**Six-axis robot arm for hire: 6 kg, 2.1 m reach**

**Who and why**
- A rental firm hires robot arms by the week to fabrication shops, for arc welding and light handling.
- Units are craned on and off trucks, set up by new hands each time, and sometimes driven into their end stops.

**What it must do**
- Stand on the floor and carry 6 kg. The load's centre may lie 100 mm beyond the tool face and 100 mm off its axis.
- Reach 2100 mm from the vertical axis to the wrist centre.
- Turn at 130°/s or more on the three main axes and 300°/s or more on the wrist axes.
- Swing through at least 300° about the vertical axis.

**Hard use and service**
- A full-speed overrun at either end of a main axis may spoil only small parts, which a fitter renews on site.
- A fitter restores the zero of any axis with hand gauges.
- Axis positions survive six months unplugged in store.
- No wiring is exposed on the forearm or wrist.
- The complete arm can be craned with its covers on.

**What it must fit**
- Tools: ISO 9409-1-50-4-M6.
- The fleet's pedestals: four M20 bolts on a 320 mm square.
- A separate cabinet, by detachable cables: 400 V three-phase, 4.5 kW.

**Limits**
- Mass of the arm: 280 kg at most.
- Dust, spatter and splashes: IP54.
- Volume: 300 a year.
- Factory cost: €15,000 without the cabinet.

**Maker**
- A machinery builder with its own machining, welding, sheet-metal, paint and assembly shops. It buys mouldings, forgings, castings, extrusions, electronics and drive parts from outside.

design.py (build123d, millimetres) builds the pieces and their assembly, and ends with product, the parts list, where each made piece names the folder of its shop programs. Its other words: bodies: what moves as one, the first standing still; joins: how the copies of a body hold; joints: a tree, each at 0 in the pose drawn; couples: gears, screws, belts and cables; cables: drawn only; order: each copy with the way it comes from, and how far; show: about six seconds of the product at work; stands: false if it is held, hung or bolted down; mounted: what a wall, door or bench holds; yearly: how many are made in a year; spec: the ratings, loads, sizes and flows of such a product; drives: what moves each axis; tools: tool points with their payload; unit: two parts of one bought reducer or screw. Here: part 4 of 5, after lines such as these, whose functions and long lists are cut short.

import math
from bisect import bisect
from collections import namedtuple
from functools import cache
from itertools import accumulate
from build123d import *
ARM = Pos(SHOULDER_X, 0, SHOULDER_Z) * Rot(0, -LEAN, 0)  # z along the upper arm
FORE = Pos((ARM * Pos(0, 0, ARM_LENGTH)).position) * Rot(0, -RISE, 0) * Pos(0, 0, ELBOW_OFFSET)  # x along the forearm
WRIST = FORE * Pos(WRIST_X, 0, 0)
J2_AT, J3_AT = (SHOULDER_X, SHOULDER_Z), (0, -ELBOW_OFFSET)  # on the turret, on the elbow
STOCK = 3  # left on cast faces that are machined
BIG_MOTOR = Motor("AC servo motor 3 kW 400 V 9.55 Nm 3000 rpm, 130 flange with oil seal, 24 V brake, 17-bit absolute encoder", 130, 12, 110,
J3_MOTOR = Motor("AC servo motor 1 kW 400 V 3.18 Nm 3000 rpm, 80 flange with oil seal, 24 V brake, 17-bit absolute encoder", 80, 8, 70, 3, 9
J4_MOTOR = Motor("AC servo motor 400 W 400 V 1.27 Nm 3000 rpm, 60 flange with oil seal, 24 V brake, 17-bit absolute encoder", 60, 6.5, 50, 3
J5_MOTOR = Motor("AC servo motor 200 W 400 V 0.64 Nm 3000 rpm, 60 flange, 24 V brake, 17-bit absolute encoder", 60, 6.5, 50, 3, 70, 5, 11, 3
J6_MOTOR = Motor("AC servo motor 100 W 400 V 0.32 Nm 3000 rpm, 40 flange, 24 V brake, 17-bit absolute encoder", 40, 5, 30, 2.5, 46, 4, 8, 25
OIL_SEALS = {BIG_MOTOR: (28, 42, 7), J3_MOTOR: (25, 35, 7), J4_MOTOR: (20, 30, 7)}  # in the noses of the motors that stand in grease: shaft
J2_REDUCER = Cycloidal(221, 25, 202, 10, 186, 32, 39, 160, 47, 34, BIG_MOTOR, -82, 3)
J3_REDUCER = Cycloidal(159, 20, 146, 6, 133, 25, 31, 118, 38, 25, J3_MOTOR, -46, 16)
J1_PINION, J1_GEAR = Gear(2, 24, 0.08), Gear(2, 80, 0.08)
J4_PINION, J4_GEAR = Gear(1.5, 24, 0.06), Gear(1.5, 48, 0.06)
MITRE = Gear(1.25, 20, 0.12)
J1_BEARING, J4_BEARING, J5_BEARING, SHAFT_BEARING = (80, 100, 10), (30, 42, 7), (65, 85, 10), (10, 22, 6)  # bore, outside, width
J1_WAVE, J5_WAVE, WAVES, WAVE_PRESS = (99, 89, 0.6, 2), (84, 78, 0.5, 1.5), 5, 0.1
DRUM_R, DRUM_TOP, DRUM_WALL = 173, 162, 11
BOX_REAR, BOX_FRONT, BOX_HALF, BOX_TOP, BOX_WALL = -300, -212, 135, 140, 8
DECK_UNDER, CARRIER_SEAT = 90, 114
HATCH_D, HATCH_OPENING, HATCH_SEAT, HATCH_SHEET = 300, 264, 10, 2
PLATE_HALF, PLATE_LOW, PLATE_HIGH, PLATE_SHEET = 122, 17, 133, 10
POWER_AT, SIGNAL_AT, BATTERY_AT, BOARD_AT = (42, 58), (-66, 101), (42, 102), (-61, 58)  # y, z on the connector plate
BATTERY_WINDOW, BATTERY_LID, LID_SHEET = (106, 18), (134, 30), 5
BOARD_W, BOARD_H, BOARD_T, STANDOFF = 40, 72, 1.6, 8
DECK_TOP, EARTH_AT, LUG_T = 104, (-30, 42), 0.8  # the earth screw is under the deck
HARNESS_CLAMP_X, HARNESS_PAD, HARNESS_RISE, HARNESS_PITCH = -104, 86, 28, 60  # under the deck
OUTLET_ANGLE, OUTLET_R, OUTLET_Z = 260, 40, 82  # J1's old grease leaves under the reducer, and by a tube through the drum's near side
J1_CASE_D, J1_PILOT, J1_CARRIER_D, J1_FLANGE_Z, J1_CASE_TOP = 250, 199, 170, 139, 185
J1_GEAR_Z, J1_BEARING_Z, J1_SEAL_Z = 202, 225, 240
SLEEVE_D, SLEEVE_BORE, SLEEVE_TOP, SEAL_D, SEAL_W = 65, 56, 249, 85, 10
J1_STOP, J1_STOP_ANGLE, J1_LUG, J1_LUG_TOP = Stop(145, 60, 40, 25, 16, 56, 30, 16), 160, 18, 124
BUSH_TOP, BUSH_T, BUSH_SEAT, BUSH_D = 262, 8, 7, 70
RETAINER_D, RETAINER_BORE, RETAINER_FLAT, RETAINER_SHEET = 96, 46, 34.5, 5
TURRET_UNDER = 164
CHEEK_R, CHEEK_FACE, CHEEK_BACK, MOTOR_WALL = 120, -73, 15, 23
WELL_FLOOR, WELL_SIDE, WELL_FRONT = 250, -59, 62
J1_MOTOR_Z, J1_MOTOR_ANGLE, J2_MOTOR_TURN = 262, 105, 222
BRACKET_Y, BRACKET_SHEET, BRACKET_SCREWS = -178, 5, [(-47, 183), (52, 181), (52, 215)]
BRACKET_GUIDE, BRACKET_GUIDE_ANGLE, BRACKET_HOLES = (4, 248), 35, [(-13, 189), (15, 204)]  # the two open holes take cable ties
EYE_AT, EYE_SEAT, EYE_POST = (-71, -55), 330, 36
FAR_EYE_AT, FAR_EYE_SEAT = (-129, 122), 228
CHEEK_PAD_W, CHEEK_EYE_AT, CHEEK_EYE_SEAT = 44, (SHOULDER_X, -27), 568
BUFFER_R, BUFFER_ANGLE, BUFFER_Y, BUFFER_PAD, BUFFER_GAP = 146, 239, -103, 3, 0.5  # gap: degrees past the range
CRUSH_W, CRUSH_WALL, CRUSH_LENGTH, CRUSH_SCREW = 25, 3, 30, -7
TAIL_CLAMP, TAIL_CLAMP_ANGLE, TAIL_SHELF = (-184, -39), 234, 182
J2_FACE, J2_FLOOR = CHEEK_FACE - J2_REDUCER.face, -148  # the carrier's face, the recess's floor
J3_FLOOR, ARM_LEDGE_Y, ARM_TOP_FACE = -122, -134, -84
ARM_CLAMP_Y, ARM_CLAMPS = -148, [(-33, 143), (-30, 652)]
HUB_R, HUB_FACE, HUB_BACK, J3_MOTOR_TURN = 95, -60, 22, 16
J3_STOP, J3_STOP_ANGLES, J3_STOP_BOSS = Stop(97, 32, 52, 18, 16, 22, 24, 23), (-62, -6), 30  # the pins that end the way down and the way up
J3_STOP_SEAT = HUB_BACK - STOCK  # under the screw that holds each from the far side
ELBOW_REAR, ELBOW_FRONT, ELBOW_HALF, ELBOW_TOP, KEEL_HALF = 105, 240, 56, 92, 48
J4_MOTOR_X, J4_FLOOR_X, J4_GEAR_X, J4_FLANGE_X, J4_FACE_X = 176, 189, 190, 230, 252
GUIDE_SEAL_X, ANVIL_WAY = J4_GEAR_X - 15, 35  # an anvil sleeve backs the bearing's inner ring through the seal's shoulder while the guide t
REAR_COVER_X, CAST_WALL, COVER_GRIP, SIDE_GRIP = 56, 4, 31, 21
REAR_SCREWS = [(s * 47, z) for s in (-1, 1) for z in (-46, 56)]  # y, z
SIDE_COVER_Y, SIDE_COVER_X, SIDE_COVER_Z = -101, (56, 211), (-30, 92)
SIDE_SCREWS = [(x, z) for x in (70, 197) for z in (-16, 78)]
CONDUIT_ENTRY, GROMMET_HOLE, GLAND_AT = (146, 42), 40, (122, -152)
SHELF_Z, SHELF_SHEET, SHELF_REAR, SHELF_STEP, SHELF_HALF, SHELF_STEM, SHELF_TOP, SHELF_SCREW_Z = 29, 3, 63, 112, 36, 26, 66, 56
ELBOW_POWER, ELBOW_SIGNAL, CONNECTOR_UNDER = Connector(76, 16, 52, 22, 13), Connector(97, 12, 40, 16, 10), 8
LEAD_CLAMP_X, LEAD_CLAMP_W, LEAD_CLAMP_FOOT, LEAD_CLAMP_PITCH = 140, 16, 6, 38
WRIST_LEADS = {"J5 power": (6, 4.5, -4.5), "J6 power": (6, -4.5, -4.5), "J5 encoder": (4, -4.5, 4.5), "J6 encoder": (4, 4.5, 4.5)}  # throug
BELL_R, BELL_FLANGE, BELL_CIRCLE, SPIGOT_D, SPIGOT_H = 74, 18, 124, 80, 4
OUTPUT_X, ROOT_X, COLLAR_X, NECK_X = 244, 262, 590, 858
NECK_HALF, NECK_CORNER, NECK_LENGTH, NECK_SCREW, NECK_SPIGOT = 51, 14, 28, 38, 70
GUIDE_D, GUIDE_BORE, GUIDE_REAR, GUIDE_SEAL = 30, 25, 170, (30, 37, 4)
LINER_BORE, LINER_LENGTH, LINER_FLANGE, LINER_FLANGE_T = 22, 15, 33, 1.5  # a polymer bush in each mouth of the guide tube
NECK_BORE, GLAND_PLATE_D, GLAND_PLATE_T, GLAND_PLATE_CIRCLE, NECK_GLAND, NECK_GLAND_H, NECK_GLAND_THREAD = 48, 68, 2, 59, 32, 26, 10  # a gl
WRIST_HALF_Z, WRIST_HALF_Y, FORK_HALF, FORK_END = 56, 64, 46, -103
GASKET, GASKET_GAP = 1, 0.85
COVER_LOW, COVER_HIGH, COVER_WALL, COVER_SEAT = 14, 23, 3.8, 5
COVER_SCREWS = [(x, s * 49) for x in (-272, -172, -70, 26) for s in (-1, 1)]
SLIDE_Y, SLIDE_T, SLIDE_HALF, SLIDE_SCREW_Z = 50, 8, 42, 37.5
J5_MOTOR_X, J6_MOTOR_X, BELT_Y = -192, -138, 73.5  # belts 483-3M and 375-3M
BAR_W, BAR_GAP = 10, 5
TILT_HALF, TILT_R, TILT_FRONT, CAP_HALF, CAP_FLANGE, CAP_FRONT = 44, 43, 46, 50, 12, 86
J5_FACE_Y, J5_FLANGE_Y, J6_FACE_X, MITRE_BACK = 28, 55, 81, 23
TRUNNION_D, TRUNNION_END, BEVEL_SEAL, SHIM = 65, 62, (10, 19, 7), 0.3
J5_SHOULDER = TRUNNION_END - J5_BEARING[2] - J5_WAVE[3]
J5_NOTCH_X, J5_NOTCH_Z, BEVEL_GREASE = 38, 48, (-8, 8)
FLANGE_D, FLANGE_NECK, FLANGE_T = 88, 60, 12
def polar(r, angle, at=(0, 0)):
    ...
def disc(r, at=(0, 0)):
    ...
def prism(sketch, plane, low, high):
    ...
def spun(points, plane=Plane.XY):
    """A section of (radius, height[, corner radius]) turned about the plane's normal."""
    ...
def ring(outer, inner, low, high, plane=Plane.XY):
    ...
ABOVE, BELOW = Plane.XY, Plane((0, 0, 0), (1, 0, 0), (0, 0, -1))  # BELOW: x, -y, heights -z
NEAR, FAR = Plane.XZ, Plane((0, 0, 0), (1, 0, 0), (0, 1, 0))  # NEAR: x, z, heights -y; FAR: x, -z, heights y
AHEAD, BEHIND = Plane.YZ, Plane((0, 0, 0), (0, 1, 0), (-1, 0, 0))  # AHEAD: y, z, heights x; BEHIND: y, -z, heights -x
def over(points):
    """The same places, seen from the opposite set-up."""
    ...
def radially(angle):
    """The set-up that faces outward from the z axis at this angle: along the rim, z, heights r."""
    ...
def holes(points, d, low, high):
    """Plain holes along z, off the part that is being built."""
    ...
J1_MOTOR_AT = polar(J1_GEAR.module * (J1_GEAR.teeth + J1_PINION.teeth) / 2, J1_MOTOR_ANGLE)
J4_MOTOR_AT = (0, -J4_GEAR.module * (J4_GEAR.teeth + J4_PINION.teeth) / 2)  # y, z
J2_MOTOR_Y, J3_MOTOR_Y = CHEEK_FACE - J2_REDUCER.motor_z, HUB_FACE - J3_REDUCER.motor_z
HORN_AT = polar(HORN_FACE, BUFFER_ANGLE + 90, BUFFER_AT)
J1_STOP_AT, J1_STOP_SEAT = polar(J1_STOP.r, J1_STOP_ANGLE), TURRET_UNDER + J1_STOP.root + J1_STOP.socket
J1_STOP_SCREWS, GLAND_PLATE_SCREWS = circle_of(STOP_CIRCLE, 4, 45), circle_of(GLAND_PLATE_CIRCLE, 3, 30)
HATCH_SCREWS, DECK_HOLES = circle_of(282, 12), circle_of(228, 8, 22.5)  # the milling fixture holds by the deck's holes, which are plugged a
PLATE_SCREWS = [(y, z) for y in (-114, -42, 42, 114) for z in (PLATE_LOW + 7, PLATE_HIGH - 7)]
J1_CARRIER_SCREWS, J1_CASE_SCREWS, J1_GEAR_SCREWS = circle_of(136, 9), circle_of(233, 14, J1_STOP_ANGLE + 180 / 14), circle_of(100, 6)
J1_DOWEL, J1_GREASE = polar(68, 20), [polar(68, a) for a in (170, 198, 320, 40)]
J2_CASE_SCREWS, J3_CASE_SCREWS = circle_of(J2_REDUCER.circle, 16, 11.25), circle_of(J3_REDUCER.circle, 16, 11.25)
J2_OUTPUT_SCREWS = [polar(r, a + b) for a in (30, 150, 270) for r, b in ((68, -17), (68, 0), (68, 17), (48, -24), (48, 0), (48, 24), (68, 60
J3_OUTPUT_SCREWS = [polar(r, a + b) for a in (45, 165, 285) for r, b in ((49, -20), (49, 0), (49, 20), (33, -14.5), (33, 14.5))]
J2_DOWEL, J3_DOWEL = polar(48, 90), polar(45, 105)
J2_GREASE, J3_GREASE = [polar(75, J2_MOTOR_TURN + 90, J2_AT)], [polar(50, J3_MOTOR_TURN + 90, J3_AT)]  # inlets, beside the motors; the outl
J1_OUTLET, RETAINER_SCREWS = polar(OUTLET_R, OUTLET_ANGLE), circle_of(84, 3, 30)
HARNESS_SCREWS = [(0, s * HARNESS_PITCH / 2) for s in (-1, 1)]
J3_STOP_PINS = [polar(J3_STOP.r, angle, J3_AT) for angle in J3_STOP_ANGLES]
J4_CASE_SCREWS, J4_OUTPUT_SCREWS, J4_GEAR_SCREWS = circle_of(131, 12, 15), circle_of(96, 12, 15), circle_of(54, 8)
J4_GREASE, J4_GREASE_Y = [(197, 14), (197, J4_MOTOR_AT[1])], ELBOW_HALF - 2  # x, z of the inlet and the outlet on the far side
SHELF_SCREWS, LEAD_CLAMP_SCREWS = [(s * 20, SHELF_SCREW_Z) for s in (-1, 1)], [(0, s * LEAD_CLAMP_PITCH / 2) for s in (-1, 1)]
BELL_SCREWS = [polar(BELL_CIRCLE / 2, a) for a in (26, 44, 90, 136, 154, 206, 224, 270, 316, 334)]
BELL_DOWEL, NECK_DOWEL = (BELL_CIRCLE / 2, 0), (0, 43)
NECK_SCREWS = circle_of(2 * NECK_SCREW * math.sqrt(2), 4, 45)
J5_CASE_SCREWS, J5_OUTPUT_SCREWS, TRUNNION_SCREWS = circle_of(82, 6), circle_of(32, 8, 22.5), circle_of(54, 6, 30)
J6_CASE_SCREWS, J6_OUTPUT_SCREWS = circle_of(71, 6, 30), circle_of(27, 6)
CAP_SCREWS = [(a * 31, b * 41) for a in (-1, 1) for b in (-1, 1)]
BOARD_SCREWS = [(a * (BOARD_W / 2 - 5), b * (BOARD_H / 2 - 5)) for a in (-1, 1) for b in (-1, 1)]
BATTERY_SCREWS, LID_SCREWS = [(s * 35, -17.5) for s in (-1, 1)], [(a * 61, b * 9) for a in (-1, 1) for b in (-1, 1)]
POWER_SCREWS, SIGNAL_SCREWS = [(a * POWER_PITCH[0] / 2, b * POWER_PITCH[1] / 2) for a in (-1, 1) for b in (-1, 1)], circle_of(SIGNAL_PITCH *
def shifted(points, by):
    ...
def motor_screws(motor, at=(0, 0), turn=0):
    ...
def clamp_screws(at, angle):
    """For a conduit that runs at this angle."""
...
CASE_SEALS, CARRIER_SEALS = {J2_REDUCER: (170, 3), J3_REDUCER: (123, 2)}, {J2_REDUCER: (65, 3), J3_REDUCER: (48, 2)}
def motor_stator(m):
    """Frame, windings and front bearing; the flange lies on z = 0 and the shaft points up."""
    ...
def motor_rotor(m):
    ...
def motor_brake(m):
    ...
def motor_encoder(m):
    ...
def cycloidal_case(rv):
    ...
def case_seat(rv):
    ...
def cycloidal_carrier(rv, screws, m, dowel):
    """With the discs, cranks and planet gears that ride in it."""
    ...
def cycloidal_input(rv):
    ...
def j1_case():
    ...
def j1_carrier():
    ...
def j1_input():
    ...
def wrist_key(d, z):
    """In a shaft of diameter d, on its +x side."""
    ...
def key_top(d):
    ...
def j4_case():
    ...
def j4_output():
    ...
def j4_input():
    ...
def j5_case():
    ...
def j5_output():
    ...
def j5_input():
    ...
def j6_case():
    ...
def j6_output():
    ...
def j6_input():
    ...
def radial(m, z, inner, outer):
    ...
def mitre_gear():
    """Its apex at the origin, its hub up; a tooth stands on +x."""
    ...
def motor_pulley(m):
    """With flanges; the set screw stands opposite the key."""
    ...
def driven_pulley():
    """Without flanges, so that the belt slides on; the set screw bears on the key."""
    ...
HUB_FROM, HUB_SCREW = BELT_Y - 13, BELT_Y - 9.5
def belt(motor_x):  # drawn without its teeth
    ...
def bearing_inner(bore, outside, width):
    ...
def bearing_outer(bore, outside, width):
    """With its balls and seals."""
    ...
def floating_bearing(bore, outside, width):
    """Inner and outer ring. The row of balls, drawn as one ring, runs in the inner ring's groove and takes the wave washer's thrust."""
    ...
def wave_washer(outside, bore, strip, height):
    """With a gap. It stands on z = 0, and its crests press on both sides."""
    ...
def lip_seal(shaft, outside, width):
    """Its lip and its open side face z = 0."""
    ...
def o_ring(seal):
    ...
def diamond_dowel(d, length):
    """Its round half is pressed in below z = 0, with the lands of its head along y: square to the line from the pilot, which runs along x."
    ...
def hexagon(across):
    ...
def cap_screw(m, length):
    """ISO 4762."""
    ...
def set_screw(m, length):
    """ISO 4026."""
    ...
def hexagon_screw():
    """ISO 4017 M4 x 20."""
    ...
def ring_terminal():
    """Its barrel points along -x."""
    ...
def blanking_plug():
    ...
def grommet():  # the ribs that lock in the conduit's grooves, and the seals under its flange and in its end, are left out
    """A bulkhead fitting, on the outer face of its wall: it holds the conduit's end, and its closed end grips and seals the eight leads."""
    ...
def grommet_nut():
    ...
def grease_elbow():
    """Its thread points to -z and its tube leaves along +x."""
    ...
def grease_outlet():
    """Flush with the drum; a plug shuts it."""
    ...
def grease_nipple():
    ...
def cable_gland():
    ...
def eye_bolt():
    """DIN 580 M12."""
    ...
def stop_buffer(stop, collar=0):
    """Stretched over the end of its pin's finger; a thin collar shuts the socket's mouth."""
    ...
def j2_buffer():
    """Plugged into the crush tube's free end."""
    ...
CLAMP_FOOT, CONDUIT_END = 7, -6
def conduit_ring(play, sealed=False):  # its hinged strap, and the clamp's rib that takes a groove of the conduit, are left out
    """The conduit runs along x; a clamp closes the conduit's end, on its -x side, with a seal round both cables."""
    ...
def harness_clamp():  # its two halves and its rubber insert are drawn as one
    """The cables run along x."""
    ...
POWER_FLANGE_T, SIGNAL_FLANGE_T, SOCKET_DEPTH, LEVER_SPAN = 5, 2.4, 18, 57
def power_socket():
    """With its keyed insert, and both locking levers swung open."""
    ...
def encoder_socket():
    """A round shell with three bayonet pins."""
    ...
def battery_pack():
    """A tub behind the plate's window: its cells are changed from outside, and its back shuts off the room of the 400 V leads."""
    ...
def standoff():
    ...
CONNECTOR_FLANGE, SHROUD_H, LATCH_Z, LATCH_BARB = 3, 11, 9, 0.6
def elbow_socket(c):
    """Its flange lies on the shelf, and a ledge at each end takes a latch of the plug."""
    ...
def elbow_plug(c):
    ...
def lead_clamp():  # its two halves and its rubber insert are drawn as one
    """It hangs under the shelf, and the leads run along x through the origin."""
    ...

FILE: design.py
def liner():
    """Its flange lies on z = 0, and both its mouths are rounded."""
    a, b, end = LINER_BORE / 2, GUIDE_BORE / 2 + 0.05, LINER_FLANGE_T - LINER_LENGTH
    return spun([(a, end, 0.8), (b - 0.4, end), (b, end + 1), (b, 0), (LINER_FLANGE / 2, 0), (LINER_FLANGE / 2, LINER_FLANGE_T), (a, LINER_FLANGE_T, 2.5)])


# The forearm's leads change places between the collar and the neck, in slack bows
NECK_LEADS = {**WRIST_LEADS, "J6 power": (6, -4.5, 4.5), "J5 encoder": (4, -4.5, -4.5)}


def neck_gland():  # its body, cap and slit insert are drawn as one
    """Its hexagon bears on z = 0, and its thread points to +z."""
    r, grip = NECK_GLAND / 2, 12 - NECK_GLAND_H
    with BuildPart() as part:
        add(spun([(0, -NECK_GLAND_H), (r + 1.5, -NECK_GLAND_H, 4), (r + 1.5, 0), (r, 0), (r, NECK_GLAND_THREAD - 0.5), (r - 0.5, NECK_GLAND_THREAD), (r - 3, NECK_GLAND_THREAD), (r - 3, grip), (0, grip)]))
        add(prism(hexagon(36) - disc(r - 3), Plane.XY, -5, 0))
        for d, *p in NECK_LEADS.values():
            holes([p], d, -NECK_GLAND_H - 1, 0)
    return part.part


def neck_gland_nut():
    return prism(hexagon(38) - disc(NECK_GLAND / 2), Plane.XY, GLAND_PLATE_T, GLAND_PLATE_T + 6)


# ================================================================ where everything stands
WORLD = Location()
near, far, ahead, behind, below = (p.location for p in (NEAR, FAR, AHEAD, BEHIND, BELOW))
FACING_DOWN = Rot(180, 0, 0)

J1_MOTOR_ON = Location(Plane((*J1_MOTOR_AT, J1_MOTOR_Z), (0, -1, 0), (0, 0, -1)))
J1_ROTOR_ON = Location(Plane((*J1_MOTOR_AT, J1_MOTOR_Z), (*polar(1, J1_MOTOR_ANGLE + 180 + 180 / J1_PINION.teeth), 0), (0, 0, -1)))
J1_INPUT_ON = Rot(0, 0, J1_MOTOR_ANGLE)
J2_CASE_ON = near * Pos(*J2_AT, -CHEEK_FACE)
J2_CARRIER_ON = ARM * near * Pos(0, 0, -CHEEK_FACE)
J2_INPUT_ON = J2_CASE_ON * Rot(0, 0, J2_MOTOR_TURN)
J2_MOTOR_ON = J2_INPUT_ON * Pos(0, 0, J2_REDUCER.motor_z)
J3_CASE_ON = FORE * near * Pos(*J3_AT, -HUB_FACE)
J3_CARRIER_ON = ARM * near * Pos(*J3_ON_ARM, -HUB_FACE)
J3_INPUT_ON = J3_CASE_ON * Rot(0, 0, J3_MOTOR_TURN)
J3_MOTOR_ON = J3_INPUT_ON * Pos(0, 0, J3_REDUCER.motor_z)
J4_ON = FORE * ahead
J4_INPUT_ON = J4_ON * Rot(0, 0, 270)
J4_MOTOR_ON = J4_ON * Pos(*J4_MOTOR_AT, J4_MOTOR_X) * Rot(0, 0, 90)
J4_ROTOR_ON = J4_MOTOR_ON * Rot(0, 0, 180 / J4_PINION.teeth)
J5_ON, CHEEK_ON, J6_ON = WRIST * far, WRIST * near, WRIST * ahead
J5_SLIDE_ON, J6_SLIDE_ON = J5_ON * Pos(J5_MOTOR_X, 0, SLIDE_Y), CHEEK_ON * Pos(J6_MOTOR_X, 0, SLIDE_Y)
J5_MOTOR_ON, J6_MOTOR_ON = J5_SLIDE_ON * Rot(0, 0, 180), J6_SLIDE_ON * Rot(0, 0, 90)
J5_PULLEY_ON, J6_PULLEY_ON = (on * Rot(0, 0, 180) * Pos(0, 0, -SLIDE_Y) for on in (J5_MOTOR_ON, J6_MOTOR_ON))
J5_BAR_ON, J6_BAR_ON = J5_SLIDE_ON * Pos(bar_x(J5_MOTOR), 0, 0), J6_SLIDE_ON * Pos(bar_x(J6_MOTOR), 0, 0)
J6_INPUT_ON, SHAFT_ON = J6_ON * Rot(0, 0, 180), CHEEK_ON * Rot(0, 0, 180 / MITRE.teeth)
PLATE_ON = ahead * Pos(0, 0, BOX_REAR - GASKET_GAP - PLATE_SHEET)  # its outer face; z points into the box
PLATE_INSIDE = PLATE_ON * Pos(0, 0, PLATE_SHEET)
POWER_ON, SIGNAL_ON, LID_ON = (PLATE_ON * Pos(*place, -GASKET_GAP) * FACING_DOWN for place in (POWER_AT, SIGNAL_AT, BATTERY_AT))
BATTERY_ON, BOARD_ON = PLATE_INSIDE * Pos(*BATTERY_AT), PLATE_INSIDE * Pos(*BOARD_AT, STANDOFF) * Rot(0, 0, -90)
HATCH_ON, HARNESS_ON = Pos(0, 0, HATCH_SEAT - GASKET_GAP) * FACING_DOWN, Pos(HARNESS_CLAMP_X, 0, HARNESS_PAD) * FACING_DOWN
GREASE_ELBOW_ON, OUTLET_ON = Pos(*J1_OUTLET, DECK_UNDER) * Rot(0, 0, OUTLET_ANGLE) * FACING_DOWN, radially(OUTLET_ANGLE).location * Pos(0, OUTLET_Z, DRUM_R + 1.5)
J1_STOP_ON, J3_STOPS_ON = Pos(*J1_STOP_AT, TURRET_UNDER) * FACING_DOWN, [FORE * near * Pos(*p, -HUB_FACE) for p in J3_STOP_PINS]
REAR_COVER_ON, SIDE_COVER_ON = FORE * Pos(-GASKET_GAP, 0, 0), FORE * Pos(0, -GASKET_GAP, 0)
GROMMET_ON = SIDE_COVER_ON * near * Pos(*CONDUIT_ENTRY, -SIDE_COVER_Y)
COVERS_ON = [on * Pos(0, 0, WRIST_HALF_Y + GASKET_GAP) for on in (CHEEK_ON, J5_ON)]
BUFFER_ON = near * Pos(*HORN_AT, -BUFFER_Y) * Rot(0, 0, BUFFER_ANGLE + 90)
ELBOW_POWER_ON, ELBOW_SIGNAL_ON = (FORE * Pos(c.x, 0, SHELF_Z + SHELF_SHEET) for c in (ELBOW_POWER, ELBOW_SIGNAL))
LEAD_CLAMP_ON, GLAND_PLATE_ON = FORE * Pos(LEAD_CLAMP_X, 0, 0), J4_ON * Pos(0, 0, NECK_X + SPIGOT_H)
GUIDE_ON = near * Pos(*BRACKET_GUIDE, BRACKET_SHEET - BRACKET_Y) * Rot(0, 0, BRACKET_GUIDE_ANGLE)
CLAMPS_ON = [Pos(*TAIL_CLAMP, TAIL_SHELF) * Rot(0, 0, TAIL_CLAMP_ANGLE), *[ARM * near * Pos(*at, -ARM_CLAMP_Y) * Rot(0, 0, turn) for at, turn in zip(ARM_CLAMPS, (-90, 90))]]


def at(on, points, z, down=False):
    """Screws whose heads bear at height z of a frame; down: the heads point to its -z."""
    return [on * Pos(*p, z) * (FACING_DOWN if down else Location()) for p in points]


def across(on, z, r, angle=0):
    """A set screw whose top face stands r from the axis."""
    return on * Rot(0, 0, angle) * Pos(r, 0, z) * Rot(0, 90, 0)


def oil_seal(on, motor):
    return on * Pos(0, 0, motor.pilot_h) * FACING_DOWN


def on_radius(place, z):
    """Its x runs outward from the axis."""
    return Pos(*place, z) * Rot(0, 0, math.degrees(math.atan2(place[1], place[0])))


def motor_bolts(on, motor):
    return at(on, motor_screws(motor), -motor.flange, True)


CENTRE = [(0, 0)]
# use: (body, size, places); class 12.9. Screws and set screws go in with thread-locker, grease plugs with sealant, and the faces round the mitre gears with liquid gasket.
SCREWS = {
    "J1 case": ("turret", "M10x40", at(WORLD, J1_CASE_SCREWS, J1_FLANGE_Z, True)),
    "J1 carrier": ("base", "M12x45", at(WORLD, J1_CARRIER_SCREWS, DECK_UNDER, True)),
    "J1 gear": ("J1 input", "M6x20", at(J1_INPUT_ON, J1_GEAR_SCREWS, J1_GEAR_TOP - 6.5)),
    "J1 pinion": ("J1 rotor", "M6x20", at(J1_ROTOR_ON, CENTRE, J1_PINION_TEETH[1] + 4)),
    "J1 motor": ("turret", "M8x25", motor_bolts(J1_MOTOR_ON, BIG_MOTOR)),
    "bottom cover": ("base", "M5x10", at(HATCH_ON, HATCH_SCREWS, HATCH_SHEET)),
    "plate": ("base", "M5x20", at(PLATE_ON, PLATE_SCREWS, 0, True)),
    "power socket": ("base", "M4x10", at(POWER_ON, POWER_SCREWS, POWER_FLANGE_T)),
    "encoder socket": ("base", "M3x8", at(SIGNAL_ON, SIGNAL_SCREWS, SIGNAL_FLANGE_T)),
    "earth": ("base", "M5x10", at(WORLD, [EARTH_AT], DECK_UNDER - LUG_T, True)),
    "board": ("base", "M3x6", at(BOARD_ON, BOARD_SCREWS, BOARD_T)),
    "battery": ("base", "M3x8", at(BATTERY_ON, BATTERY_SCREWS, 4)),
    "J2 case": ("turret", "M10x30", at(J2_CASE_ON, J2_CASE_SCREWS, case_seat(J2_REDUCER))),
    "J2 carrier": ("upper arm", "M10x35", at(ARM * near, J2_OUTPUT_SCREWS, J2_SEAT)),
    "J2 input": ("J2 rotor", "M6x40", at(J2_INPUT_ON, CENTRE, J2_REDUCER.seat)),
    "J2 motor": ("turret", "M8x25", motor_bolts(J2_MOTOR_ON, BIG_MOTOR)),
    "J1 stop": ("turret", "M5x16", at(J1_STOP_ON, J1_STOP_SCREWS, -STOP_FLANGE_TOP, True)),
    "J2 stop": ("turret", "M5x12", at(BUFFER_ON, [(CRUSH_SCREW, 0)], CRUSH_WALL)),
    "J3 stops": ("elbow", "M8x25", at(FORE * far, over(J3_STOP_PINS), J3_STOP_SEAT)),
    "bracket": ("turret", "M6x12", at(near, BRACKET_SCREWS, BRACKET_SHEET - BRACKET_Y)),
    "tail clamp": ("turret", "M5x16", at(CLAMPS_ON[0], clamp_screws((0, 0), 0), CLAMP_FOOT)),
    "guide": ("turret", "M5x12", at(GUIDE_ON, clamp_screws((0, 0), 0), CLAMP_FOOT)),
    "arm clamps": ("upper arm", "M5x16", [place for on in CLAMPS_ON[1:] for place in at(on, clamp_screws((0, 0), 0), CLAMP_FOOT)]),
    "J3 case": ("elbow", "M6x25", at(J3_CASE_ON, J3_CASE_SCREWS, case_seat(J3_REDUCER))),
    "J3 carrier": ("upper arm", "M8x30", at(ARM * near, shifted(J3_OUTPUT_SCREWS, J3_ON_ARM), J3_SEAT)),
    "J3 input": ("J3 rotor", "M6x40", at(J3_INPUT_ON, CENTRE, J3_REDUCER.seat)),
    "J3 motor": ("elbow", "M6x20", motor_bolts(J3_MOTOR_ON, J3_MOTOR)),
    "J4 case": ("elbow", "M5x16", at(J4_ON, J4_CASE_SCREWS, J4_FLANGE_X + 8)),
    "J4 gear": ("J4 input", "M3x16", at(J4_INPUT_ON, J4_GEAR_SCREWS, J4_GEAR_X + 3.5, True)),
    "J4 motor": ("elbow", "M5x14", motor_bolts(J4_MOTOR_ON, J4_MOTOR)),
    "J4 output": ("forearm", "M5x16", at(J4_ON, J4_OUTPUT_SCREWS, ROOT_X - 5.5)),
    "shelf": ("elbow", "M4x10", at(J4_ON, SHELF_SCREWS, J4_MOTOR_X - SHELF_SHEET, True)),
    "elbow sockets": ("elbow", "M3x6", at(ELBOW_POWER_ON, connector_screws(ELBOW_POWER), CONNECTOR_FLANGE) + at(ELBOW_SIGNAL_ON, connector_screws(ELBOW_SIGNAL), CONNECTOR_FLANGE)),
    "lead clamp": ("elbow", "M4x10", at(LEAD_CLAMP_ON, LEAD_CLAMP_SCREWS, SHELF_Z - LEAD_CLAMP_FOOT, True)),
    "gland plate": ("forearm", "M4x10", at(GLAND_PLATE_ON, GLAND_PLATE_SCREWS, GLAND_PLATE_T)),
    "rear cover": ("elbow", "M5x40", at(REAR_COVER_ON * ahead, REAR_SCREWS, ELBOW_REAR - COVER_GRIP, True)),
    "side cover, front": ("elbow", "M5x30", at(SIDE_COVER_ON * near, SIDE_SCREWS[2:], ELBOW_HALF + SIDE_GRIP)),
    "side cover, rear": ("elbow", "M5x30", at(SIDE_COVER_ON * near, SIDE_SCREWS[:2], ELBOW_HALF + SIDE_GRIP)),
    "root": ("forearm", "M6x30", at(J4_ON, BELL_SCREWS, ROOT_X + BELL_FLANGE)),
    "collar": ("forearm", "M6x30", at(J4_ON, BELL_SCREWS, COLLAR_X + BELL_FLANGE)),
    "neck": ("forearm", "M8x40", at(J4_ON, NECK_SCREWS, NECK_X - NECK_LENGTH, True)),
    "J5 case": ("forearm", "M5x16", at(J5_ON, J5_CASE_SCREWS, WRIST_HALF_Y)),
    "J5 output": ("tilting body", "M6x16", at(J5_ON, J5_OUTPUT_SCREWS, J5_FACE_Y - 8, True)),
    "trunnion": ("tilting body", "M4x20", at(CHEEK_ON, TRUNNION_SCREWS, TRUNNION_SEAT)),
    "J6 case": ("tilting body", "M4x16", at(J6_ON, J6_CASE_SCREWS, TILT_FRONT + 10)),
    "cap": ("tilting body", "M5x20", at(J6_ON, CAP_SCREWS, TILT_FRONT + CAP_FLANGE)),
    "flange": ("tool flange", "M5x16", at(J6_ON, J6_OUTPUT_SCREWS, FLANGE_SEAT)),
    "J5 motor": ("forearm", "M5x14", motor_bolts(J5_MOTOR_ON, J5_MOTOR)),
    "J6 motor": ("forearm", "M4x12", motor_bolts(J6_MOTOR_ON, J6_MOTOR)),
    "J5 slide": ("forearm", "M4x16", at(J5_SLIDE_ON, slide_screws(J5_MOTOR), SLIDE_T) + at(J5_BAR_ON, BAR_SCREWS, SLIDE_T)),
    "J6 slide": ("forearm", "M4x16", at(J6_SLIDE_ON, slide_screws(J6_MOTOR), SLIDE_T) + at(J6_BAR_ON, BAR_SCREWS, SLIDE_T)),
    "near cover": ("forearm", "M4x12", at(COVERS_ON[0], COVER_SCREWS, COVER_SEAT)),
    "far cover": ("forearm", "M4x12", at(COVERS_ON[1], COVER_SCREWS, COVER_SEAT)),
    "battery lid": ("base", "M4x10", at(LID_ON, LID_SCREWS, LID_SHEET)),
    "harness clamp": ("base", "M5x16", at(HARNESS_ON, HARNESS_SCREWS, CLAMP_FOOT)),
    "retainer": ("turret", "M4x10", at(WORLD, RETAINER_SCREWS, BUSH_TOP + RETAINER_SHEET)),
}
PAINTED = ("M10x35", "M8x40", "M8x30", "M6x30", "M6x25", "M6x12", "M5x20", "M4x12")  # heads that are painted over with the arm


def screws(size):
    m, length = map(int, size[1:].split("x"))
    return [place * cap_screw(m, length) for _, s, places in SCREWS.values() if s == size for place in places]


def screw_names(use):
    size, uses = SCREWS[use][1], list(SCREWS)
    before = sum(len(SCREWS[u][2]) for u in uses[:uses.index(use)] if SCREWS[u][1] == size)
    return [f"Screw {size}-{before + k + 1}" for k in range(len(SCREWS[use][2]))]


if __name__ == "__main__":
    big_motor = [f(BIG_MOTOR) for f in (motor_stator, motor_rotor, motor_brake, motor_encoder)]
    cover, cover_gasket, bar, j3_pin, j3_buffer = make_wrist_cover(), make_wrist_gasket(), make_tension_bar(), make_j3_stop_pin(), stop_buffer(J3_STOP, 2)
    mitre, clamp, nipple, eye, spacer, plug = mitre_gear(), conduit_ring(0.5, True), grease_nipple(), eye_bolt(), standoff(), blanking_plug()
    big_seal, wheel, bush, shim = lip_seal(*OIL_SEALS[BIG_MOTOR]), driven_pulley(), liner(), ring(14, 8, MITRE_BACK, MITRE_BACK + SHIM)
    mitre_key, pulley_key = (wrist_key(*key) for key in KEYS)
    (j1_inner, j1_outer), (j5_inner, j5_outer) = floating_bearing(*J1_BEARING), floating_bearing(*J5_BEARING)
    shaft_bearings = [SHAFT_ON * Pos(0, 0, z) for z in (TRUNNION_NOSE, TRUNNION_TOP - 6)]
    j1_ports, j4_ports = at(WORLD, J1_GREASE, WELL_FLOOR + STOCK), at(FORE * far, over(J4_GREASE), J4_GREASE_Y)
    inlets = [j1_ports[0], *at(far, over(J2_GREASE), J2_MOTOR_Y), *at(FORE * far, over(J3_GREASE), J3_MOTOR_Y), j4_ports[0]]
    outlets = [*j1_ports[1:], *at(ARM * near, CENTRE, -J2_FLOOR), *at(ARM * near, [J3_ON_ARM], -J3_FLOOR), j4_ports[1], OUTLET_ON,
               *at(WRIST, [BEVEL_GREASE], TILT_R), *at(WRIST, [BEVEL_GREASE], -TILT_R, True)]
    assembly = Compound(children=[
        WORLD * make_base(),  # Base-1
        HATCH_ON * make_bottom_cover(),  # Bottom cover-1
        HATCH_ON * Pos(0, 0, -GASKET_GAP) * make_bottom_gasket(),  # Bottom gasket-1
        HARNESS_ON * harness_clamp(),  # Harness clamp-1
        GREASE_ELBOW_ON * grease_elbow(),  # Grease elbow-1
        OUTLET_ON * grease_outlet(),  # Grease outlet-1
        PLATE_ON * make_connector_plate(),  # Connector plate-1
        PLATE_INSIDE * make_plate_gasket(),  # Plate gasket-1
        POWER_ON * Pos(0, 0, -GASKET_GAP) * make_power_socket_gasket(),  # Power socket gasket-1
        SIGNAL_ON * Pos(0, 0, -GASKET_GAP) * make_socket_gasket(),  # Socket gasket-1
        POWER_ON * power_socket(),  # Power socket-1
        SIGNAL_ON * encoder_socket(),  # Encoder socket-1
        BATTERY_ON * battery_pack(),  # Battery pack-1
        LID_ON * make_battery_lid(),  # Battery lid-1
        LID_ON * Pos(0, 0, -GASKET_GAP) * make_battery_lid_gasket(),  # Battery lid gasket-1
        BOARD_ON * make_battery_board(),  # Battery board-1
        *[place * spacer for place in at(BOARD_ON, BOARD_SCREWS, -STANDOFF)],  # Standoff
        Pos(*EARTH_AT, DECK_UNDER) * FACING_DOWN * ring_terminal(),  # Earth terminal-1
        *[place * plug for place in at(WORLD, DECK_HOLES, DECK_TOP)],  # Blanking plug
        WORLD * make_cable_sleeve(),  # Cable sleeve-1
        Pos(0, 0, BUSH_TOP - BUSH_SEAT) * make_cable_bush(),  # Cable bush-1
        Pos(0, 0, BUSH_TOP) * make_bush_retainer(),  # Bush retainer-1
        WORLD * j1_case(),  # J1 reducer case-1
        WORLD * j1_carrier(),  # J1 reducer carrier-1
        J1_INPUT_ON * j1_input(),  # J1 reducer input-1
        J1_INPUT_ON * make_j1_centre_gear(),  # J1 centre gear-1
        Pos(0, 0, J1_BEARING_Z) * j1_inner,  # J1 gear bearing inner ring-1
        Pos(0, 0, J1_BEARING_Z) * j1_outer,  # J1 gear bearing outer ring-1
        Pos(0, 0, J1_BEARING_Z + J1_BEARING[2]) * wave_washer(*J1_WAVE),  # J1 wave washer-1
        Pos(0, 0, J1_SEAL_Z) * lip_seal(SLEEVE_D, SEAL_D, SEAL_W),  # J1 shaft seal-1
        seated(J1_CASE_SEAL, TURRET_UNDER, -1) * o_ring(J1_CASE_SEAL),  # J1 case O-ring-1
        seated(J1_CARRIER_SEAL, CARRIER_SEAT, 1) * o_ring(J1_CARRIER_SEAL),  # J1 carrier O-ring-1
        J1_STOP_ON * make_j1_stop_pin(),  # J1 stop pin-1
        J1_STOP_ON * stop_buffer(J1_STOP),  # J1 buffer-1
        WORLD * make_turret(),  # Turret-1
        *[on * big_motor[0] for on in (J1_MOTOR_ON, J2_MOTOR_ON)],  # 3 kW motor stator
        *[on * big_motor[1] for on in (J1_ROTOR_ON, J2_MOTOR_ON)],  # 3 kW motor rotor
        *[on * big_motor[2] for on in (J1_MOTOR_ON, J2_MOTOR_ON)],  # 3 kW motor brake
        *[on * big_motor[3] for on in (J1_MOTOR_ON, J2_MOTOR_ON)],  # 3 kW motor encoder

        *[on * seated(MOTOR_SEALS[BIG_MOTOR], 0, -1) * o_ring(MOTOR_SEALS[BIG_MOTOR]) for on in (J1_MOTOR_ON, J2_MOTOR_ON)],  # 3 kW motor O-ring
        *[oil_seal(on, BIG_MOTOR) * big_seal for on in (J1_MOTOR_ON, J2_MOTOR_ON)],  # 3 kW motor oil seal
        J1_ROTOR_ON * make_j1_pinion(),  # J1 pinion-1
        J1_ROTOR_ON * Pos(0, 0, J1_PINION_TEETH[1]) * make_pinion_washer(),  # Pinion washer-1
        Pos(*EYE_AT, EYE_SEAT) * Rot(0, 0, 20) * eye,  # Eye bolt-1
        Pos(*FAR_EYE_AT, FAR_EYE_SEAT) * Rot(0, 0, -45) * eye,  # Eye bolt-2
        Pos(*CHEEK_EYE_AT, CHEEK_EYE_SEAT) * set_screw(12, 12),  # Lifting plug-1
        near * Pos(0, 0, -BRACKET_Y) * make_conduit_bracket(),  # Conduit bracket-1
        *[on * clamp for on in CLAMPS_ON],  # Conduit clamp
        GUIDE_ON * conduit_ring(1.5),  # Conduit guide-1
        BUFFER_ON * make_j2_crush_tube(),  # J2 crush tube-1
        BUFFER_ON * j2_buffer(),  # J2 buffer-1
        J2_CASE_ON * cycloidal_case(J2_REDUCER),  # J2 reducer case-1
        J2_CARRIER_ON * cycloidal_carrier(J2_REDUCER, J2_OUTPUT_SCREWS, 10, J2_DOWEL),  # J2 reducer carrier-1
        J2_INPUT_ON * cycloidal_input(J2_REDUCER),  # J2 reducer input gear-1
        J2_CASE_ON * seated(CASE_SEALS[J2_REDUCER], 0.1 - J2_REDUCER.rear, 1) * o_ring(CASE_SEALS[J2_REDUCER]),  # J2 case O-ring-1
        J2_CARRIER_ON * seated(CARRIER_SEALS[J2_REDUCER], J2_REDUCER.face, -1) * o_ring(CARRIER_SEALS[J2_REDUCER]),  # J2 carrier O-ring-1
        *[place * diamond_dowel(10, 20) for place in (on_radius(J1_DOWEL, CARRIER_SEAT), J2_CARRIER_ON * on_radius(J2_DOWEL, J2_REDUCER.face))],  # Dowel 10x20
        ARM * make_upper_arm(),  # Upper arm-1
        J3_CASE_ON * cycloidal_case(J3_REDUCER),  # J3 reducer case-1
        J3_CARRIER_ON * cycloidal_carrier(J3_REDUCER, J3_OUTPUT_SCREWS, 8, J3_DOWEL),  # J3 reducer carrier-1
        J3_INPUT_ON * cycloidal_input(J3_REDUCER),  # J3 reducer input gear-1
        J3_CASE_ON * seated(CASE_SEALS[J3_REDUCER], 0.1 - J3_REDUCER.rear, 1) * o_ring(CASE_SEALS[J3_REDUCER]),  # J3 case O-ring-1
        J3_CARRIER_ON * seated(CARRIER_SEALS[J3_REDUCER], J3_REDUCER.face, -1) * o_ring(CARRIER_SEALS[J3_REDUCER]),  # J3 carrier O-ring-1
        J3_CARRIER_ON * on_radius(J3_DOWEL, J3_REDUCER.face) * diamond_dowel(8, 16),  # Dowel 8x16-1
        J3_MOTOR_ON * motor_stator(J3_MOTOR),  # J3 motor stator-1
        J3_MOTOR_ON * motor_rotor(J3_MOTOR),  # J3 motor rotor-1
        J3_MOTOR_ON * motor_brake(J3_MOTOR),  # J3 motor brake-1
        J3_MOTOR_ON * motor_encoder(J3_MOTOR),  # J3 motor encoder-1
        J3_MOTOR_ON * seated(MOTOR_SEALS[J3_MOTOR], 0, -1) * o_ring(MOTOR_SEALS[J3_MOTOR]),  # J3 motor O-ring-1
        oil_seal(J3_MOTOR_ON, J3_MOTOR) * lip_seal(*OIL_SEALS[J3_MOTOR]),  # J3 motor oil seal-1
        FORE * make_elbow_housing(),  # Elbow housing-1
        *[on * j3_pin for on in J3_STOPS_ON],  # J3 stop pin
        *[on * j3_buffer for on in J3_STOPS_ON],  # J3 buffer
        REAR_COVER_ON * make_elbow_rear_cover(),  # Elbow rear cover-1
        J4_ON * Pos(0, 0, ELBOW_REAR - GASKET) * make_rear_cover_gasket(),  # Rear cover gasket-1
        SIDE_COVER_ON * make_elbow_side_cover(),  # Elbow side cover-1
        GROMMET_ON * grommet(),  # Conduit grommet-1
        GROMMET_ON * grommet_nut(),  # Grommet nut-1
        FORE * near * Pos(0, 0, ELBOW_HALF) * make_side_cover_gasket(),  # Side cover gasket-1
        FORE * far * Pos(*over([GLAND_AT])[0], KEEL_HALF - 1.5) * cable_gland(),  # Cable gland-1
        FORE * Pos(0, 0, SHELF_Z) * make_connector_shelf(),  # Connector shelf-1
        ELBOW_POWER_ON * elbow_socket(ELBOW_POWER),  # Elbow power socket-1
        ELBOW_POWER_ON * elbow_plug(ELBOW_POWER),  # Elbow power plug-1
        ELBOW_SIGNAL_ON * elbow_socket(ELBOW_SIGNAL),  # Elbow encoder socket-1
        ELBOW_SIGNAL_ON * elbow_plug(ELBOW_SIGNAL),  # Elbow encoder plug-1
        LEAD_CLAMP_ON * lead_clamp(),  # Lead clamp-1
        *[place * nipple for place in inlets],  # Grease nipple
        *[place * set_screw(6, 8) for place in outlets],  # Grease plug
        J4_MOTOR_ON * motor_stator(J4_MOTOR),  # J4 motor stator-1
        J4_ROTOR_ON * motor_rotor(J4_MOTOR),  # J4 motor rotor-1
        J4_MOTOR_ON * motor_brake(J4_MOTOR),  # J4 motor brake-1
        J4_MOTOR_ON * motor_encoder(J4_MOTOR),  # J4 motor encoder-1
        J4_MOTOR_ON * seated(MOTOR_SEALS[J4_MOTOR], 0, -1) * o_ring(MOTOR_SEALS[J4_MOTOR]),  # J4 motor O-ring-1
        oil_seal(J4_MOTOR_ON, J4_MOTOR) * lip_seal(*OIL_SEALS[J4_MOTOR]),  # J4 motor oil seal-1
        J4_ROTOR_ON * make_j4_pinion(),  # J4 pinion-1
        J4_INPUT_ON * make_j4_gear(),  # J4 gear-1
        J4_ON * j4_case(),  # J4 circular spline-1
        J4_ON * j4_output(),  # J4 flexspline-1
        J4_INPUT_ON * j4_input(),  # J4 wave generator-1
        J4_ON * seated(J4_SEAL, J4_FLANGE_X, 1) * o_ring(J4_SEAL),  # J4 case O-ring-1
        J4_ON * seated(J4_OUTPUT_SEAL, J4_FACE_X, -1) * o_ring(J4_OUTPUT_SEAL),  # J4 output O-ring-1
        J4_ON * Pos(0, 0, GUIDE_SEAL_X + GUIDE_SEAL[2]) * FACING_DOWN * lip_seal(*GUIDE_SEAL),  # J4 shaft seal-1
        J4_ON * Pos(0, 0, J4_GEAR_X - 9) * bearing_inner(*J4_BEARING),  # Guide tube bearing inner ring-1
        J4_ON * Pos(0, 0, J4_GEAR_X - 9) * bearing_outer(*J4_BEARING),  # Guide tube bearing outer ring-1
        J4_ON * make_j4_output_flange(),  # J4 output flange-1
        J4_ON * make_guide_tube(),  # Guide tube-1
        *[place * bush for place in (*at(J4_ON, CENTRE, GUIDE_REAR, True), *at(J4_ON, CENTRE, GUIDE_FRONT))],  # Guide tube bush
        FORE * make_forearm_extension(),  # Forearm extension-1
        FORE * make_forearm_tube(),  # Forearm tube-1
        J4_ON * Pos(0, 0, COLLAR_X + SPIGOT_H) * make_lead_guide(),  # Lead guide-1
        GLAND_PLATE_ON * make_gland_plate(),  # Gland plate-1
        GLAND_PLATE_ON * neck_gland(),  # Neck gland-1
        GLAND_PLATE_ON * neck_gland_nut(),  # Neck gland nut-1
        *[J4_ON * on_radius(p, x) * diamond_dowel(6, 16) for p, x in ((BELL_DOWEL, ROOT_X), (BELL_DOWEL, COLLAR_X), (NECK_DOWEL, NECK_X))],  # Dowel 6x16
        WRIST * make_wrist_housing(),  # Wrist housing-1
        *[on * cover for on in COVERS_ON],  # Wrist cover
        *[on * Pos(0, 0, -GASKET_GAP) * cover_gasket for on in COVERS_ON],  # Wrist gasket
        J5_SLIDE_ON * make_j5_motor_slide(),  # J5 motor slide-1
        J6_SLIDE_ON * make_j6_motor_slide(),  # J6 motor slide-1
        *[on * bar for on in (J5_BAR_ON, J6_BAR_ON)],  # Tension bar
        *[across(on, SLIDE_T / 2, BAR_W / 2, 180) * hexagon_screw() for on in (J5_BAR_ON, J6_BAR_ON)],  # Tension screw
        J5_MOTOR_ON * motor_stator(J5_MOTOR),  # J5 motor stator-1
        J5_MOTOR_ON * motor_rotor(J5_MOTOR),  # J5 motor rotor-1
        J5_MOTOR_ON * motor_brake(J5_MOTOR),  # J5 motor brake-1
        J5_MOTOR_ON * motor_encoder(J5_MOTOR),  # J5 motor encoder-1
        J6_MOTOR_ON * motor_stator(J6_MOTOR),  # J6 motor stator-1
        J6_MOTOR_ON * motor_rotor(J6_MOTOR),  # J6 motor rotor-1
        J6_MOTOR_ON * motor_brake(J6_MOTOR),  # J6 motor brake-1
        J6_MOTOR_ON * motor_encoder(J6_MOTOR),  # J6 motor encoder-1
        J5_PULLEY_ON * motor_pulley(J5_MOTOR),  # J5 motor pulley-1
        J6_PULLEY_ON * motor_pulley(J6_MOTOR),  # J6 motor pulley-1
        *[on * wheel for on in (J5_ON, SHAFT_ON)],  # Driven pulley
        J5_ON * belt(J5_MOTOR_X),  # J5 belt-1
        CHEEK_ON * belt(J6_MOTOR_X),  # J6 belt-1
        J5_ON * j5_case(),  # J5 circular spline-1
        J5_ON * j5_output(),  # J5 flexspline-1
        J5_ON * j5_input(),  # J5 wave generator-1
        WRIST * make_tilting_body(),  # Tilting body-1
        CHEEK_ON * make_trunnion(),  # Trunnion-1
        CHEEK_ON * Pos(0, 0, TRUNNION_END - 10) * j5_inner,  # J5 bearing inner ring-1
        CHEEK_ON * Pos(0, 0, TRUNNION_END - 10) * j5_outer,  # J5 bearing outer ring-1
        CHEEK_ON * Pos(0, 0, J5_SHOULDER) * wave_washer(*J5_WAVE),  # J5 wave washer-1
        SHAFT_ON * make_bevel_shaft(),  # Bevel shaft-1
        *[on * bearing_inner(*SHAFT_BEARING) for on in shaft_bearings],  # Shaft bearing inner ring
        *[on * bearing_outer(*SHAFT_BEARING) for on in shaft_bearings],  # Shaft bearing outer ring
        *[on * mitre for on in (SHAFT_ON, J6_INPUT_ON)],  # Mitre gear
        *[on * shim for on in (SHAFT_ON, J6_INPUT_ON)],  # Mitre shim
        *[on * mitre_key for on in (SHAFT_ON, J6_INPUT_ON)],  # Mitre key
        *[on * pulley_key for on in (J5_ON, SHAFT_ON)],  # Key
        SHAFT_ON * make_pulley_spacer(),  # Pulley spacer-1
        CHEEK_ON * Pos(0, 0, TRUNNION_NOSE + 8) * lip_seal(*BEVEL_SEAL),  # Bevel shaft seal-1
        J6_ON * j6_case(),  # J6 circular spline-1
        J6_ON * j6_output(),  # J6 flexspline-1
        J6_INPUT_ON * j6_input(),  # J6 wave generator-1
        J6_ON * make_j6_cap(),  # J6 cap-1
        J6_ON * Pos(0, 0, CAP_FRONT - 8) * lip_seal(FLANGE_NECK, 75, 8),  # J6 shaft seal-1
        J6_ON * make_tool_flange(),  # Tool flange-1
        *[place * set_screw(4, 6) for place in (across(J4_ROTOR_ON, J4_PINION_SCREW, J4_MOTOR.shaft / 2 + 6, 180), *[across(on, BELT_Y, key_top(10) + 6) for on in (J5_ON, SHAFT_ON)], *[across(on, MITRE_SCREW, key_top(8) + 6) for on in (SHAFT_ON, J6_INPUT_ON)])],  # Set screw M4x6
        *[across(on, HUB_SCREW, motor.shaft / 2 + 4) * set_screw(3, 4) for on, motor in ((J5_PULLEY_ON, J5_MOTOR), (J6_PULLEY_ON, J6_MOTOR))],  # Set screw M3x4
        *screws("M3x6"),  # Screw M3x6
        *screws("M3x8"),  # Screw M3x8
        *screws("M3x16"),  # Screw M3x16
        *screws("M4x10"),  # Screw M4x10
        *screws("M4x12"),  # Screw M4x12
        *screws("M4x16"),  # Screw M4x16
        *screws("M4x20"),  # Screw M4x20
        *screws("M5x10"),  # Screw M5x10
        *screws("M5x12"),  # Screw M5x12
        *screws("M5x14"),  # Screw M5x14
        *screws("M5x16"),  # Screw M5x16
        *screws("M5x20"),  # Screw M5x20
        *screws("M5x30"),  # Screw M5x30
        *screws("M5x40"),  # Screw M5x40
        *screws("M6x12"),  # Screw M6x12
        *screws("M6x16"),  # Screw M6x16
        *screws("M6x20"),  # Screw M6x20
        *screws("M6x25"),  # Screw M6x25
        *screws("M6x30"),  # Screw M6x30
        *screws("M6x40"),  # Screw M6x40
        *screws("M8x25"),  # Screw M8x25
        *screws("M8x30"),  # Screw M8x30
        *screws("M8x40"),  # Screw M8x40
        *screws("M10x30"),  # Screw M10x30
        *screws("M10x35"),  # Screw M10x35
        *screws("M10x40"),  # Screw M10x40
        *screws("M12x45"),  # Screw M12x45
    ])


# ================================================================ the product
ORANGE = "#f2601c paint"
IRON, ALLOY, BAR_ALLOY, GEAR_STEEL = "ductile iron", "aluminium A356", "aluminium 6061-T6", "case-hardening steel 16MnCr5"


def made(name, material, finish, **more):
    return {name: {"folder": name.lower().replace(" ", "_"), "material": material, "finish": finish, **more}}


def bought(name, what, finish, grams, material="steel", **more):
    return {name: {"bought": what, "finish": finish, "material": material, "grams": round(grams, 1), **more}}


def motor_pieces(name, m):
    end = {"threads": female(CENTRE, 6, m.reach, m.reach - 18)} if m.shaft > 14 else {}
    return (bought(f"{name} motor stator", m.name, "black paint", m.grams * 0.55) | bought(f"{name} motor rotor", m.name, "steel", m.grams * 0.24, **end)
            | bought(f"{name} motor brake", m.name, "black paint", m.grams * 0.16) | bought(f"{name} motor encoder", m.name, "black plastic", m.grams * 0.05, "aluminium"))


def motor_copies(name, k=1, parts=("stator", "rotor", "brake", "encoder")):
    return [f"{name} motor {part}-{k}" for part in parts]


def bearing_pieces(name, what, grams):
    return bought(f"{name} inner ring", what, "steel", grams * 0.35) | bought(f"{name} outer ring", what, "steel", grams * 0.65)


def rings(name, k=1):
    return [f"{name} inner ring-{k}", f"{name} outer ring-{k}"]


def wave_unit(joint):
    return [f"{joint} circular spline-1", f"{joint} flexspline-1", f"{joint} wave generator-1"]


def shaft_seal_piece(name, seal, grams, rubber="NBR"):
    return bought(name, "rotary shaft seal {} x {} x {}".format(*seal), "black rubber", grams, f"rubber {rubber}")


def seal_piece(name, seal):
    return {name: {"bought": f"ORING {seal[0]}x{seal[1]}"}}


J1_UNIT = "hollow cycloidal reducer size 100C, 36.75:1, 980 Nm, with main bearings, output seal and centre shaft"
J2_UNIT = "cycloidal reducer size 125N, 145.61:1, 1225 Nm, with main bearings, output seal and input gear"
J3_UNIT = "cycloidal reducer size 42N, 126:1, 412 Nm, with main bearings, output seal and input gear"
J4_UNIT = "sealed hollow strain wave reducer size 32, 50:1, 76 Nm, with crossed-roller bearing"
J5_UNIT = "sealed strain wave reducer size 20, 50:1, 25 Nm, with crossed-roller bearing and input shaft"
J6_UNIT = "sealed strain wave reducer size 17, 50:1, 16 Nm, with crossed-roller bearing and input shaft"

PIECES = {
    **made("Base", IRON, ORANGE), **made("Turret", IRON, ORANGE), **made("Upper arm", IRON, ORANGE),
    **made("Elbow housing", ALLOY, ORANGE), **made("Elbow rear cover", ALLOY, ORANGE), **made("Elbow side cover", ALLOY, ORANGE),
    **made("Forearm extension", ALLOY, ORANGE), **made("Forearm tube", ALLOY, ORANGE), **made("Wrist housing", ALLOY, ORANGE),
    **made("Wrist cover", ALLOY, ORANGE), **made("Tilting body", ALLOY, ORANGE), **made("J6 cap", BAR_ALLOY, ORANGE), **made("J4 output flange", BAR_ALLOY, ORANGE),
    **made("Bottom cover", "steel DC01", "black paint"), **made("Connector plate", BAR_ALLOY, ORANGE), **made("Conduit bracket", "mild steel S235", ORANGE),
    **made("Plate gasket", "rubber NBR", "black rubber"), **made("Rear cover gasket", "rubber NBR", "black rubber"), **made("Side cover gasket", "rubber NBR", "black rubber"), **made("Wrist gasket", "rubber NBR", "black rubber"),
    **made("Socket gasket", "rubber NBR", "black rubber"), **made("Cable bush", "rubber NBR", "black rubber"),
    **made("Power socket gasket", "rubber NBR", "black rubber"), **made("Battery lid gasket", "rubber NBR", "black rubber"), **made("Bottom gasket", "rubber NBR", "black rubber"),
    **made("Battery lid", "mild steel S235", ORANGE), **made("Bush retainer", "mild steel S235", "zinc steel"), **made("Pulley spacer", "steel C45", "steel"),
    **made("J1 stop pin", "alloy steel 42CrMo4", "blackened steel"), **made("J3 stop pin", "alloy steel 42CrMo4", ORANGE), **made("J2 crush tube", "aluminium 6063-T6", ORANGE),
    **made("Connector shelf", "steel DC01", "zinc steel"), **made("Gland plate", "steel DC01", "zinc steel"), **made("Lead guide", "acetal (POM)", "white plastic"),
    **made("Cable sleeve", "steel C45", "steel"), **made("Guide tube", "steel C45", "steel"), **made("Pinion washer", "steel C45", "steel"),
    **made("J1 centre gear", GEAR_STEEL, "steel"), **made("J1 pinion", GEAR_STEEL, "steel"), **made("J4 gear", GEAR_STEEL, "steel"), **made("J4 pinion", GEAR_STEEL, "steel"),
    **made("Trunnion", "steel C45", "steel"), **made("Bevel shaft", "alloy steel 42CrMo4", "steel"), **made("Tool flange", "alloy steel 42CrMo4", "blackened steel"),
    **made("J5 motor slide", BAR_ALLOY, "aluminium"), **made("J6 motor slide", BAR_ALLOY, "aluminium"), **made("Tension bar", "mild steel S235", "zinc steel"),
    **made("Battery board", "FR4", "green plastic"),
    **motor_pieces("3 kW", BIG_MOTOR), **motor_pieces("J3", J3_MOTOR), **motor_pieces("J4", J4_MOTOR), **motor_pieces("J5", J5_MOTOR), **motor_pieces("J6", J6_MOTOR),
    **bought("J1 reducer case", J1_UNIT, "steel", 6200), **bought("J1 reducer carrier", J1_UNIT, "steel", 12100, threads=female(J1_CARRIER_SCREWS, 12, CARRIER_SEAT, CARRIER_SEAT + 24)),
    **bought("J1 reducer input", J1_UNIT, "steel", 1200, threads=female(J1_GEAR_SCREWS, 6, J1_GEAR_Z, J1_GEAR_Z - 11)),
    **bought("J2 reducer case", J2_UNIT, ORANGE, 4200), **bought("J2 reducer carrier", J2_UNIT, "steel", 9000, threads=female(J2_OUTPUT_SCREWS, 10, J2_REDUCER.face, J2_REDUCER.face - 20)),
    **bought("J2 reducer input gear", J2_UNIT, "steel", 700),
    **bought("J3 reducer case", J3_UNIT, ORANGE, 1900), **bought("J3 reducer carrier", J3_UNIT, "steel", 4100, threads=female(J3_OUTPUT_SCREWS, 8, J3_REDUCER.face, J3_REDUCER.face - 16)),
    **bought("J3 reducer input gear", J3_UNIT, "steel", 300),
    **bought("J4 circular spline", J4_UNIT, "blackened steel", 1600), **bought("J4 flexspline", J4_UNIT, "steel", 1350, threads=female(J4_OUTPUT_SCREWS, 5, J4_FACE_X, J4_FACE_X - 14)),
    **bought("J4 wave generator", J4_UNIT, "steel", 650, threads=female(J4_GEAR_SCREWS, 3, J4_GEAR_FRONT, J4_GEAR_FRONT + 11)),
    **bought("J5 circular spline", J5_UNIT, "steel", 620), **bought("J5 flexspline", J5_UNIT, "steel", 260, threads=female(J5_OUTPUT_SCREWS, 6, J5_FACE_Y, J5_FACE_Y + 11)), **bought("J5 wave generator", J5_UNIT, "steel", 120),
    **bought("J6 circular spline", J6_UNIT, "steel", 440), **bought("J6 flexspline", J6_UNIT, "steel", 160, threads=female(J6_OUTPUT_SCREWS, 5, J6_FACE_X, J6_FACE_X - 11)), **bought("J6 wave generator", J6_UNIT, "steel", 90),
    **bearing_pieces("J1 gear bearing", "ball bearing 6816, 80 x 100 x 10", 150), **bearing_pieces("Guide tube bearing", "sealed ball bearing 6806-2RS, 30 x 42 x 7", 24),
    **bearing_pieces("J5 bearing", "sealed ball bearing 6813-2RS, 65 x 85 x 10", 125),
    **bought("J1 wave washer", "bearing preload wave washer 99 x 89 x 0.6, free height 4.5, 175 N at 2", "blackened steel", 7, "spring steel", flexible=True),
    **bought("J5 wave washer", "bearing preload wave washer 84 x 78 x 0.5, free height 3.5, 80 N at 1.5", "blackened steel", 3, "spring steel", flexible=True),
    **bearing_pieces("Shaft bearing", "sealed ball bearing 6900-2RS, 10 x 22 x 6", 9),
    **shaft_seal_piece("J1 shaft seal", (SLEEVE_D, SEAL_D, SEAL_W), 30), **shaft_seal_piece("J4 shaft seal", GUIDE_SEAL, 3), **shaft_seal_piece("J6 shaft seal", (FLANGE_NECK, 75, 8), 18),
    **shaft_seal_piece("3 kW motor oil seal", OIL_SEALS[BIG_MOTOR], 9, "FKM"), **shaft_seal_piece("J3 motor oil seal", OIL_SEALS[J3_MOTOR], 6, "FKM"),
    **shaft_seal_piece("J4 motor oil seal", OIL_SEALS[J4_MOTOR], 5, "FKM"), **shaft_seal_piece("Bevel shaft seal", BEVEL_SEAL, 3),
    **seal_piece("J1 case O-ring", J1_CASE_SEAL), **seal_piece("J1 carrier O-ring", J1_CARRIER_SEAL), **seal_piece("3 kW motor O-ring", MOTOR_SEALS[BIG_MOTOR]),
    **seal_piece("J2 case O-ring", CASE_SEALS[J2_REDUCER]), **seal_piece("J2 carrier O-ring", CARRIER_SEALS[J2_REDUCER]),
    **seal_piece("J3 case O-ring", CASE_SEALS[J3_REDUCER]), **seal_piece("J3 carrier O-ring", CARRIER_SEALS[J3_REDUCER]), **seal_piece("J3 motor O-ring", MOTOR_SEALS[J3_MOTOR]),
    **seal_piece("J4 case O-ring", J4_SEAL), **seal_piece("J4 motor O-ring", MOTOR_SEALS[J4_MOTOR]), **seal_piece("J4 output O-ring", J4_OUTPUT_SEAL),
    **bought("J5 motor pulley", "timing pulley HTD 3M, 30 teeth, bore 11 with keyway", "aluminium", 19, "aluminium", threads=radial(3, HUB_SCREW, 5.5, 9.5)),
    **bought("J6 motor pulley", "timing pulley HTD 3M, 30 teeth, bore 8 with keyway", "aluminium", 20, "aluminium", threads=radial(3, HUB_SCREW, 4, 8)),
    **bought("Driven pulley", "timing pulley HTD 3M, 36 teeth, bore 10 with keyway, without flanges", "aluminium", 22, "aluminium", threads=radial(4, BELT_Y, 6.4, 15.5)),
    **bought("J5 belt", "timing belt HTD 483-3M-9", "black rubber", 11, "rubber CR"), **bought("J6 belt", "timing belt HTD 375-3M-9", "black rubber", 9, "rubber CR"),
    **bought("Mitre gear", "hardened mitre gear module 1.25, 20 teeth, bore 8 with keyway", "blackened steel", 35, threads=radial(4, MITRE_SCREW, 5.4, 11)),
    **bought("Mitre shim", "shim ring DIN 988 8 x 14, 0.1 to 0.5, chosen to set the mesh", "steel", 0.2),
    **bought("Mitre key", "parallel key DIN 6885 A 2 x 2 x 8", "steel", 0.2), **bought("Key", "parallel key DIN 6885 A 3 x 3 x 8", "steel", 0.5),
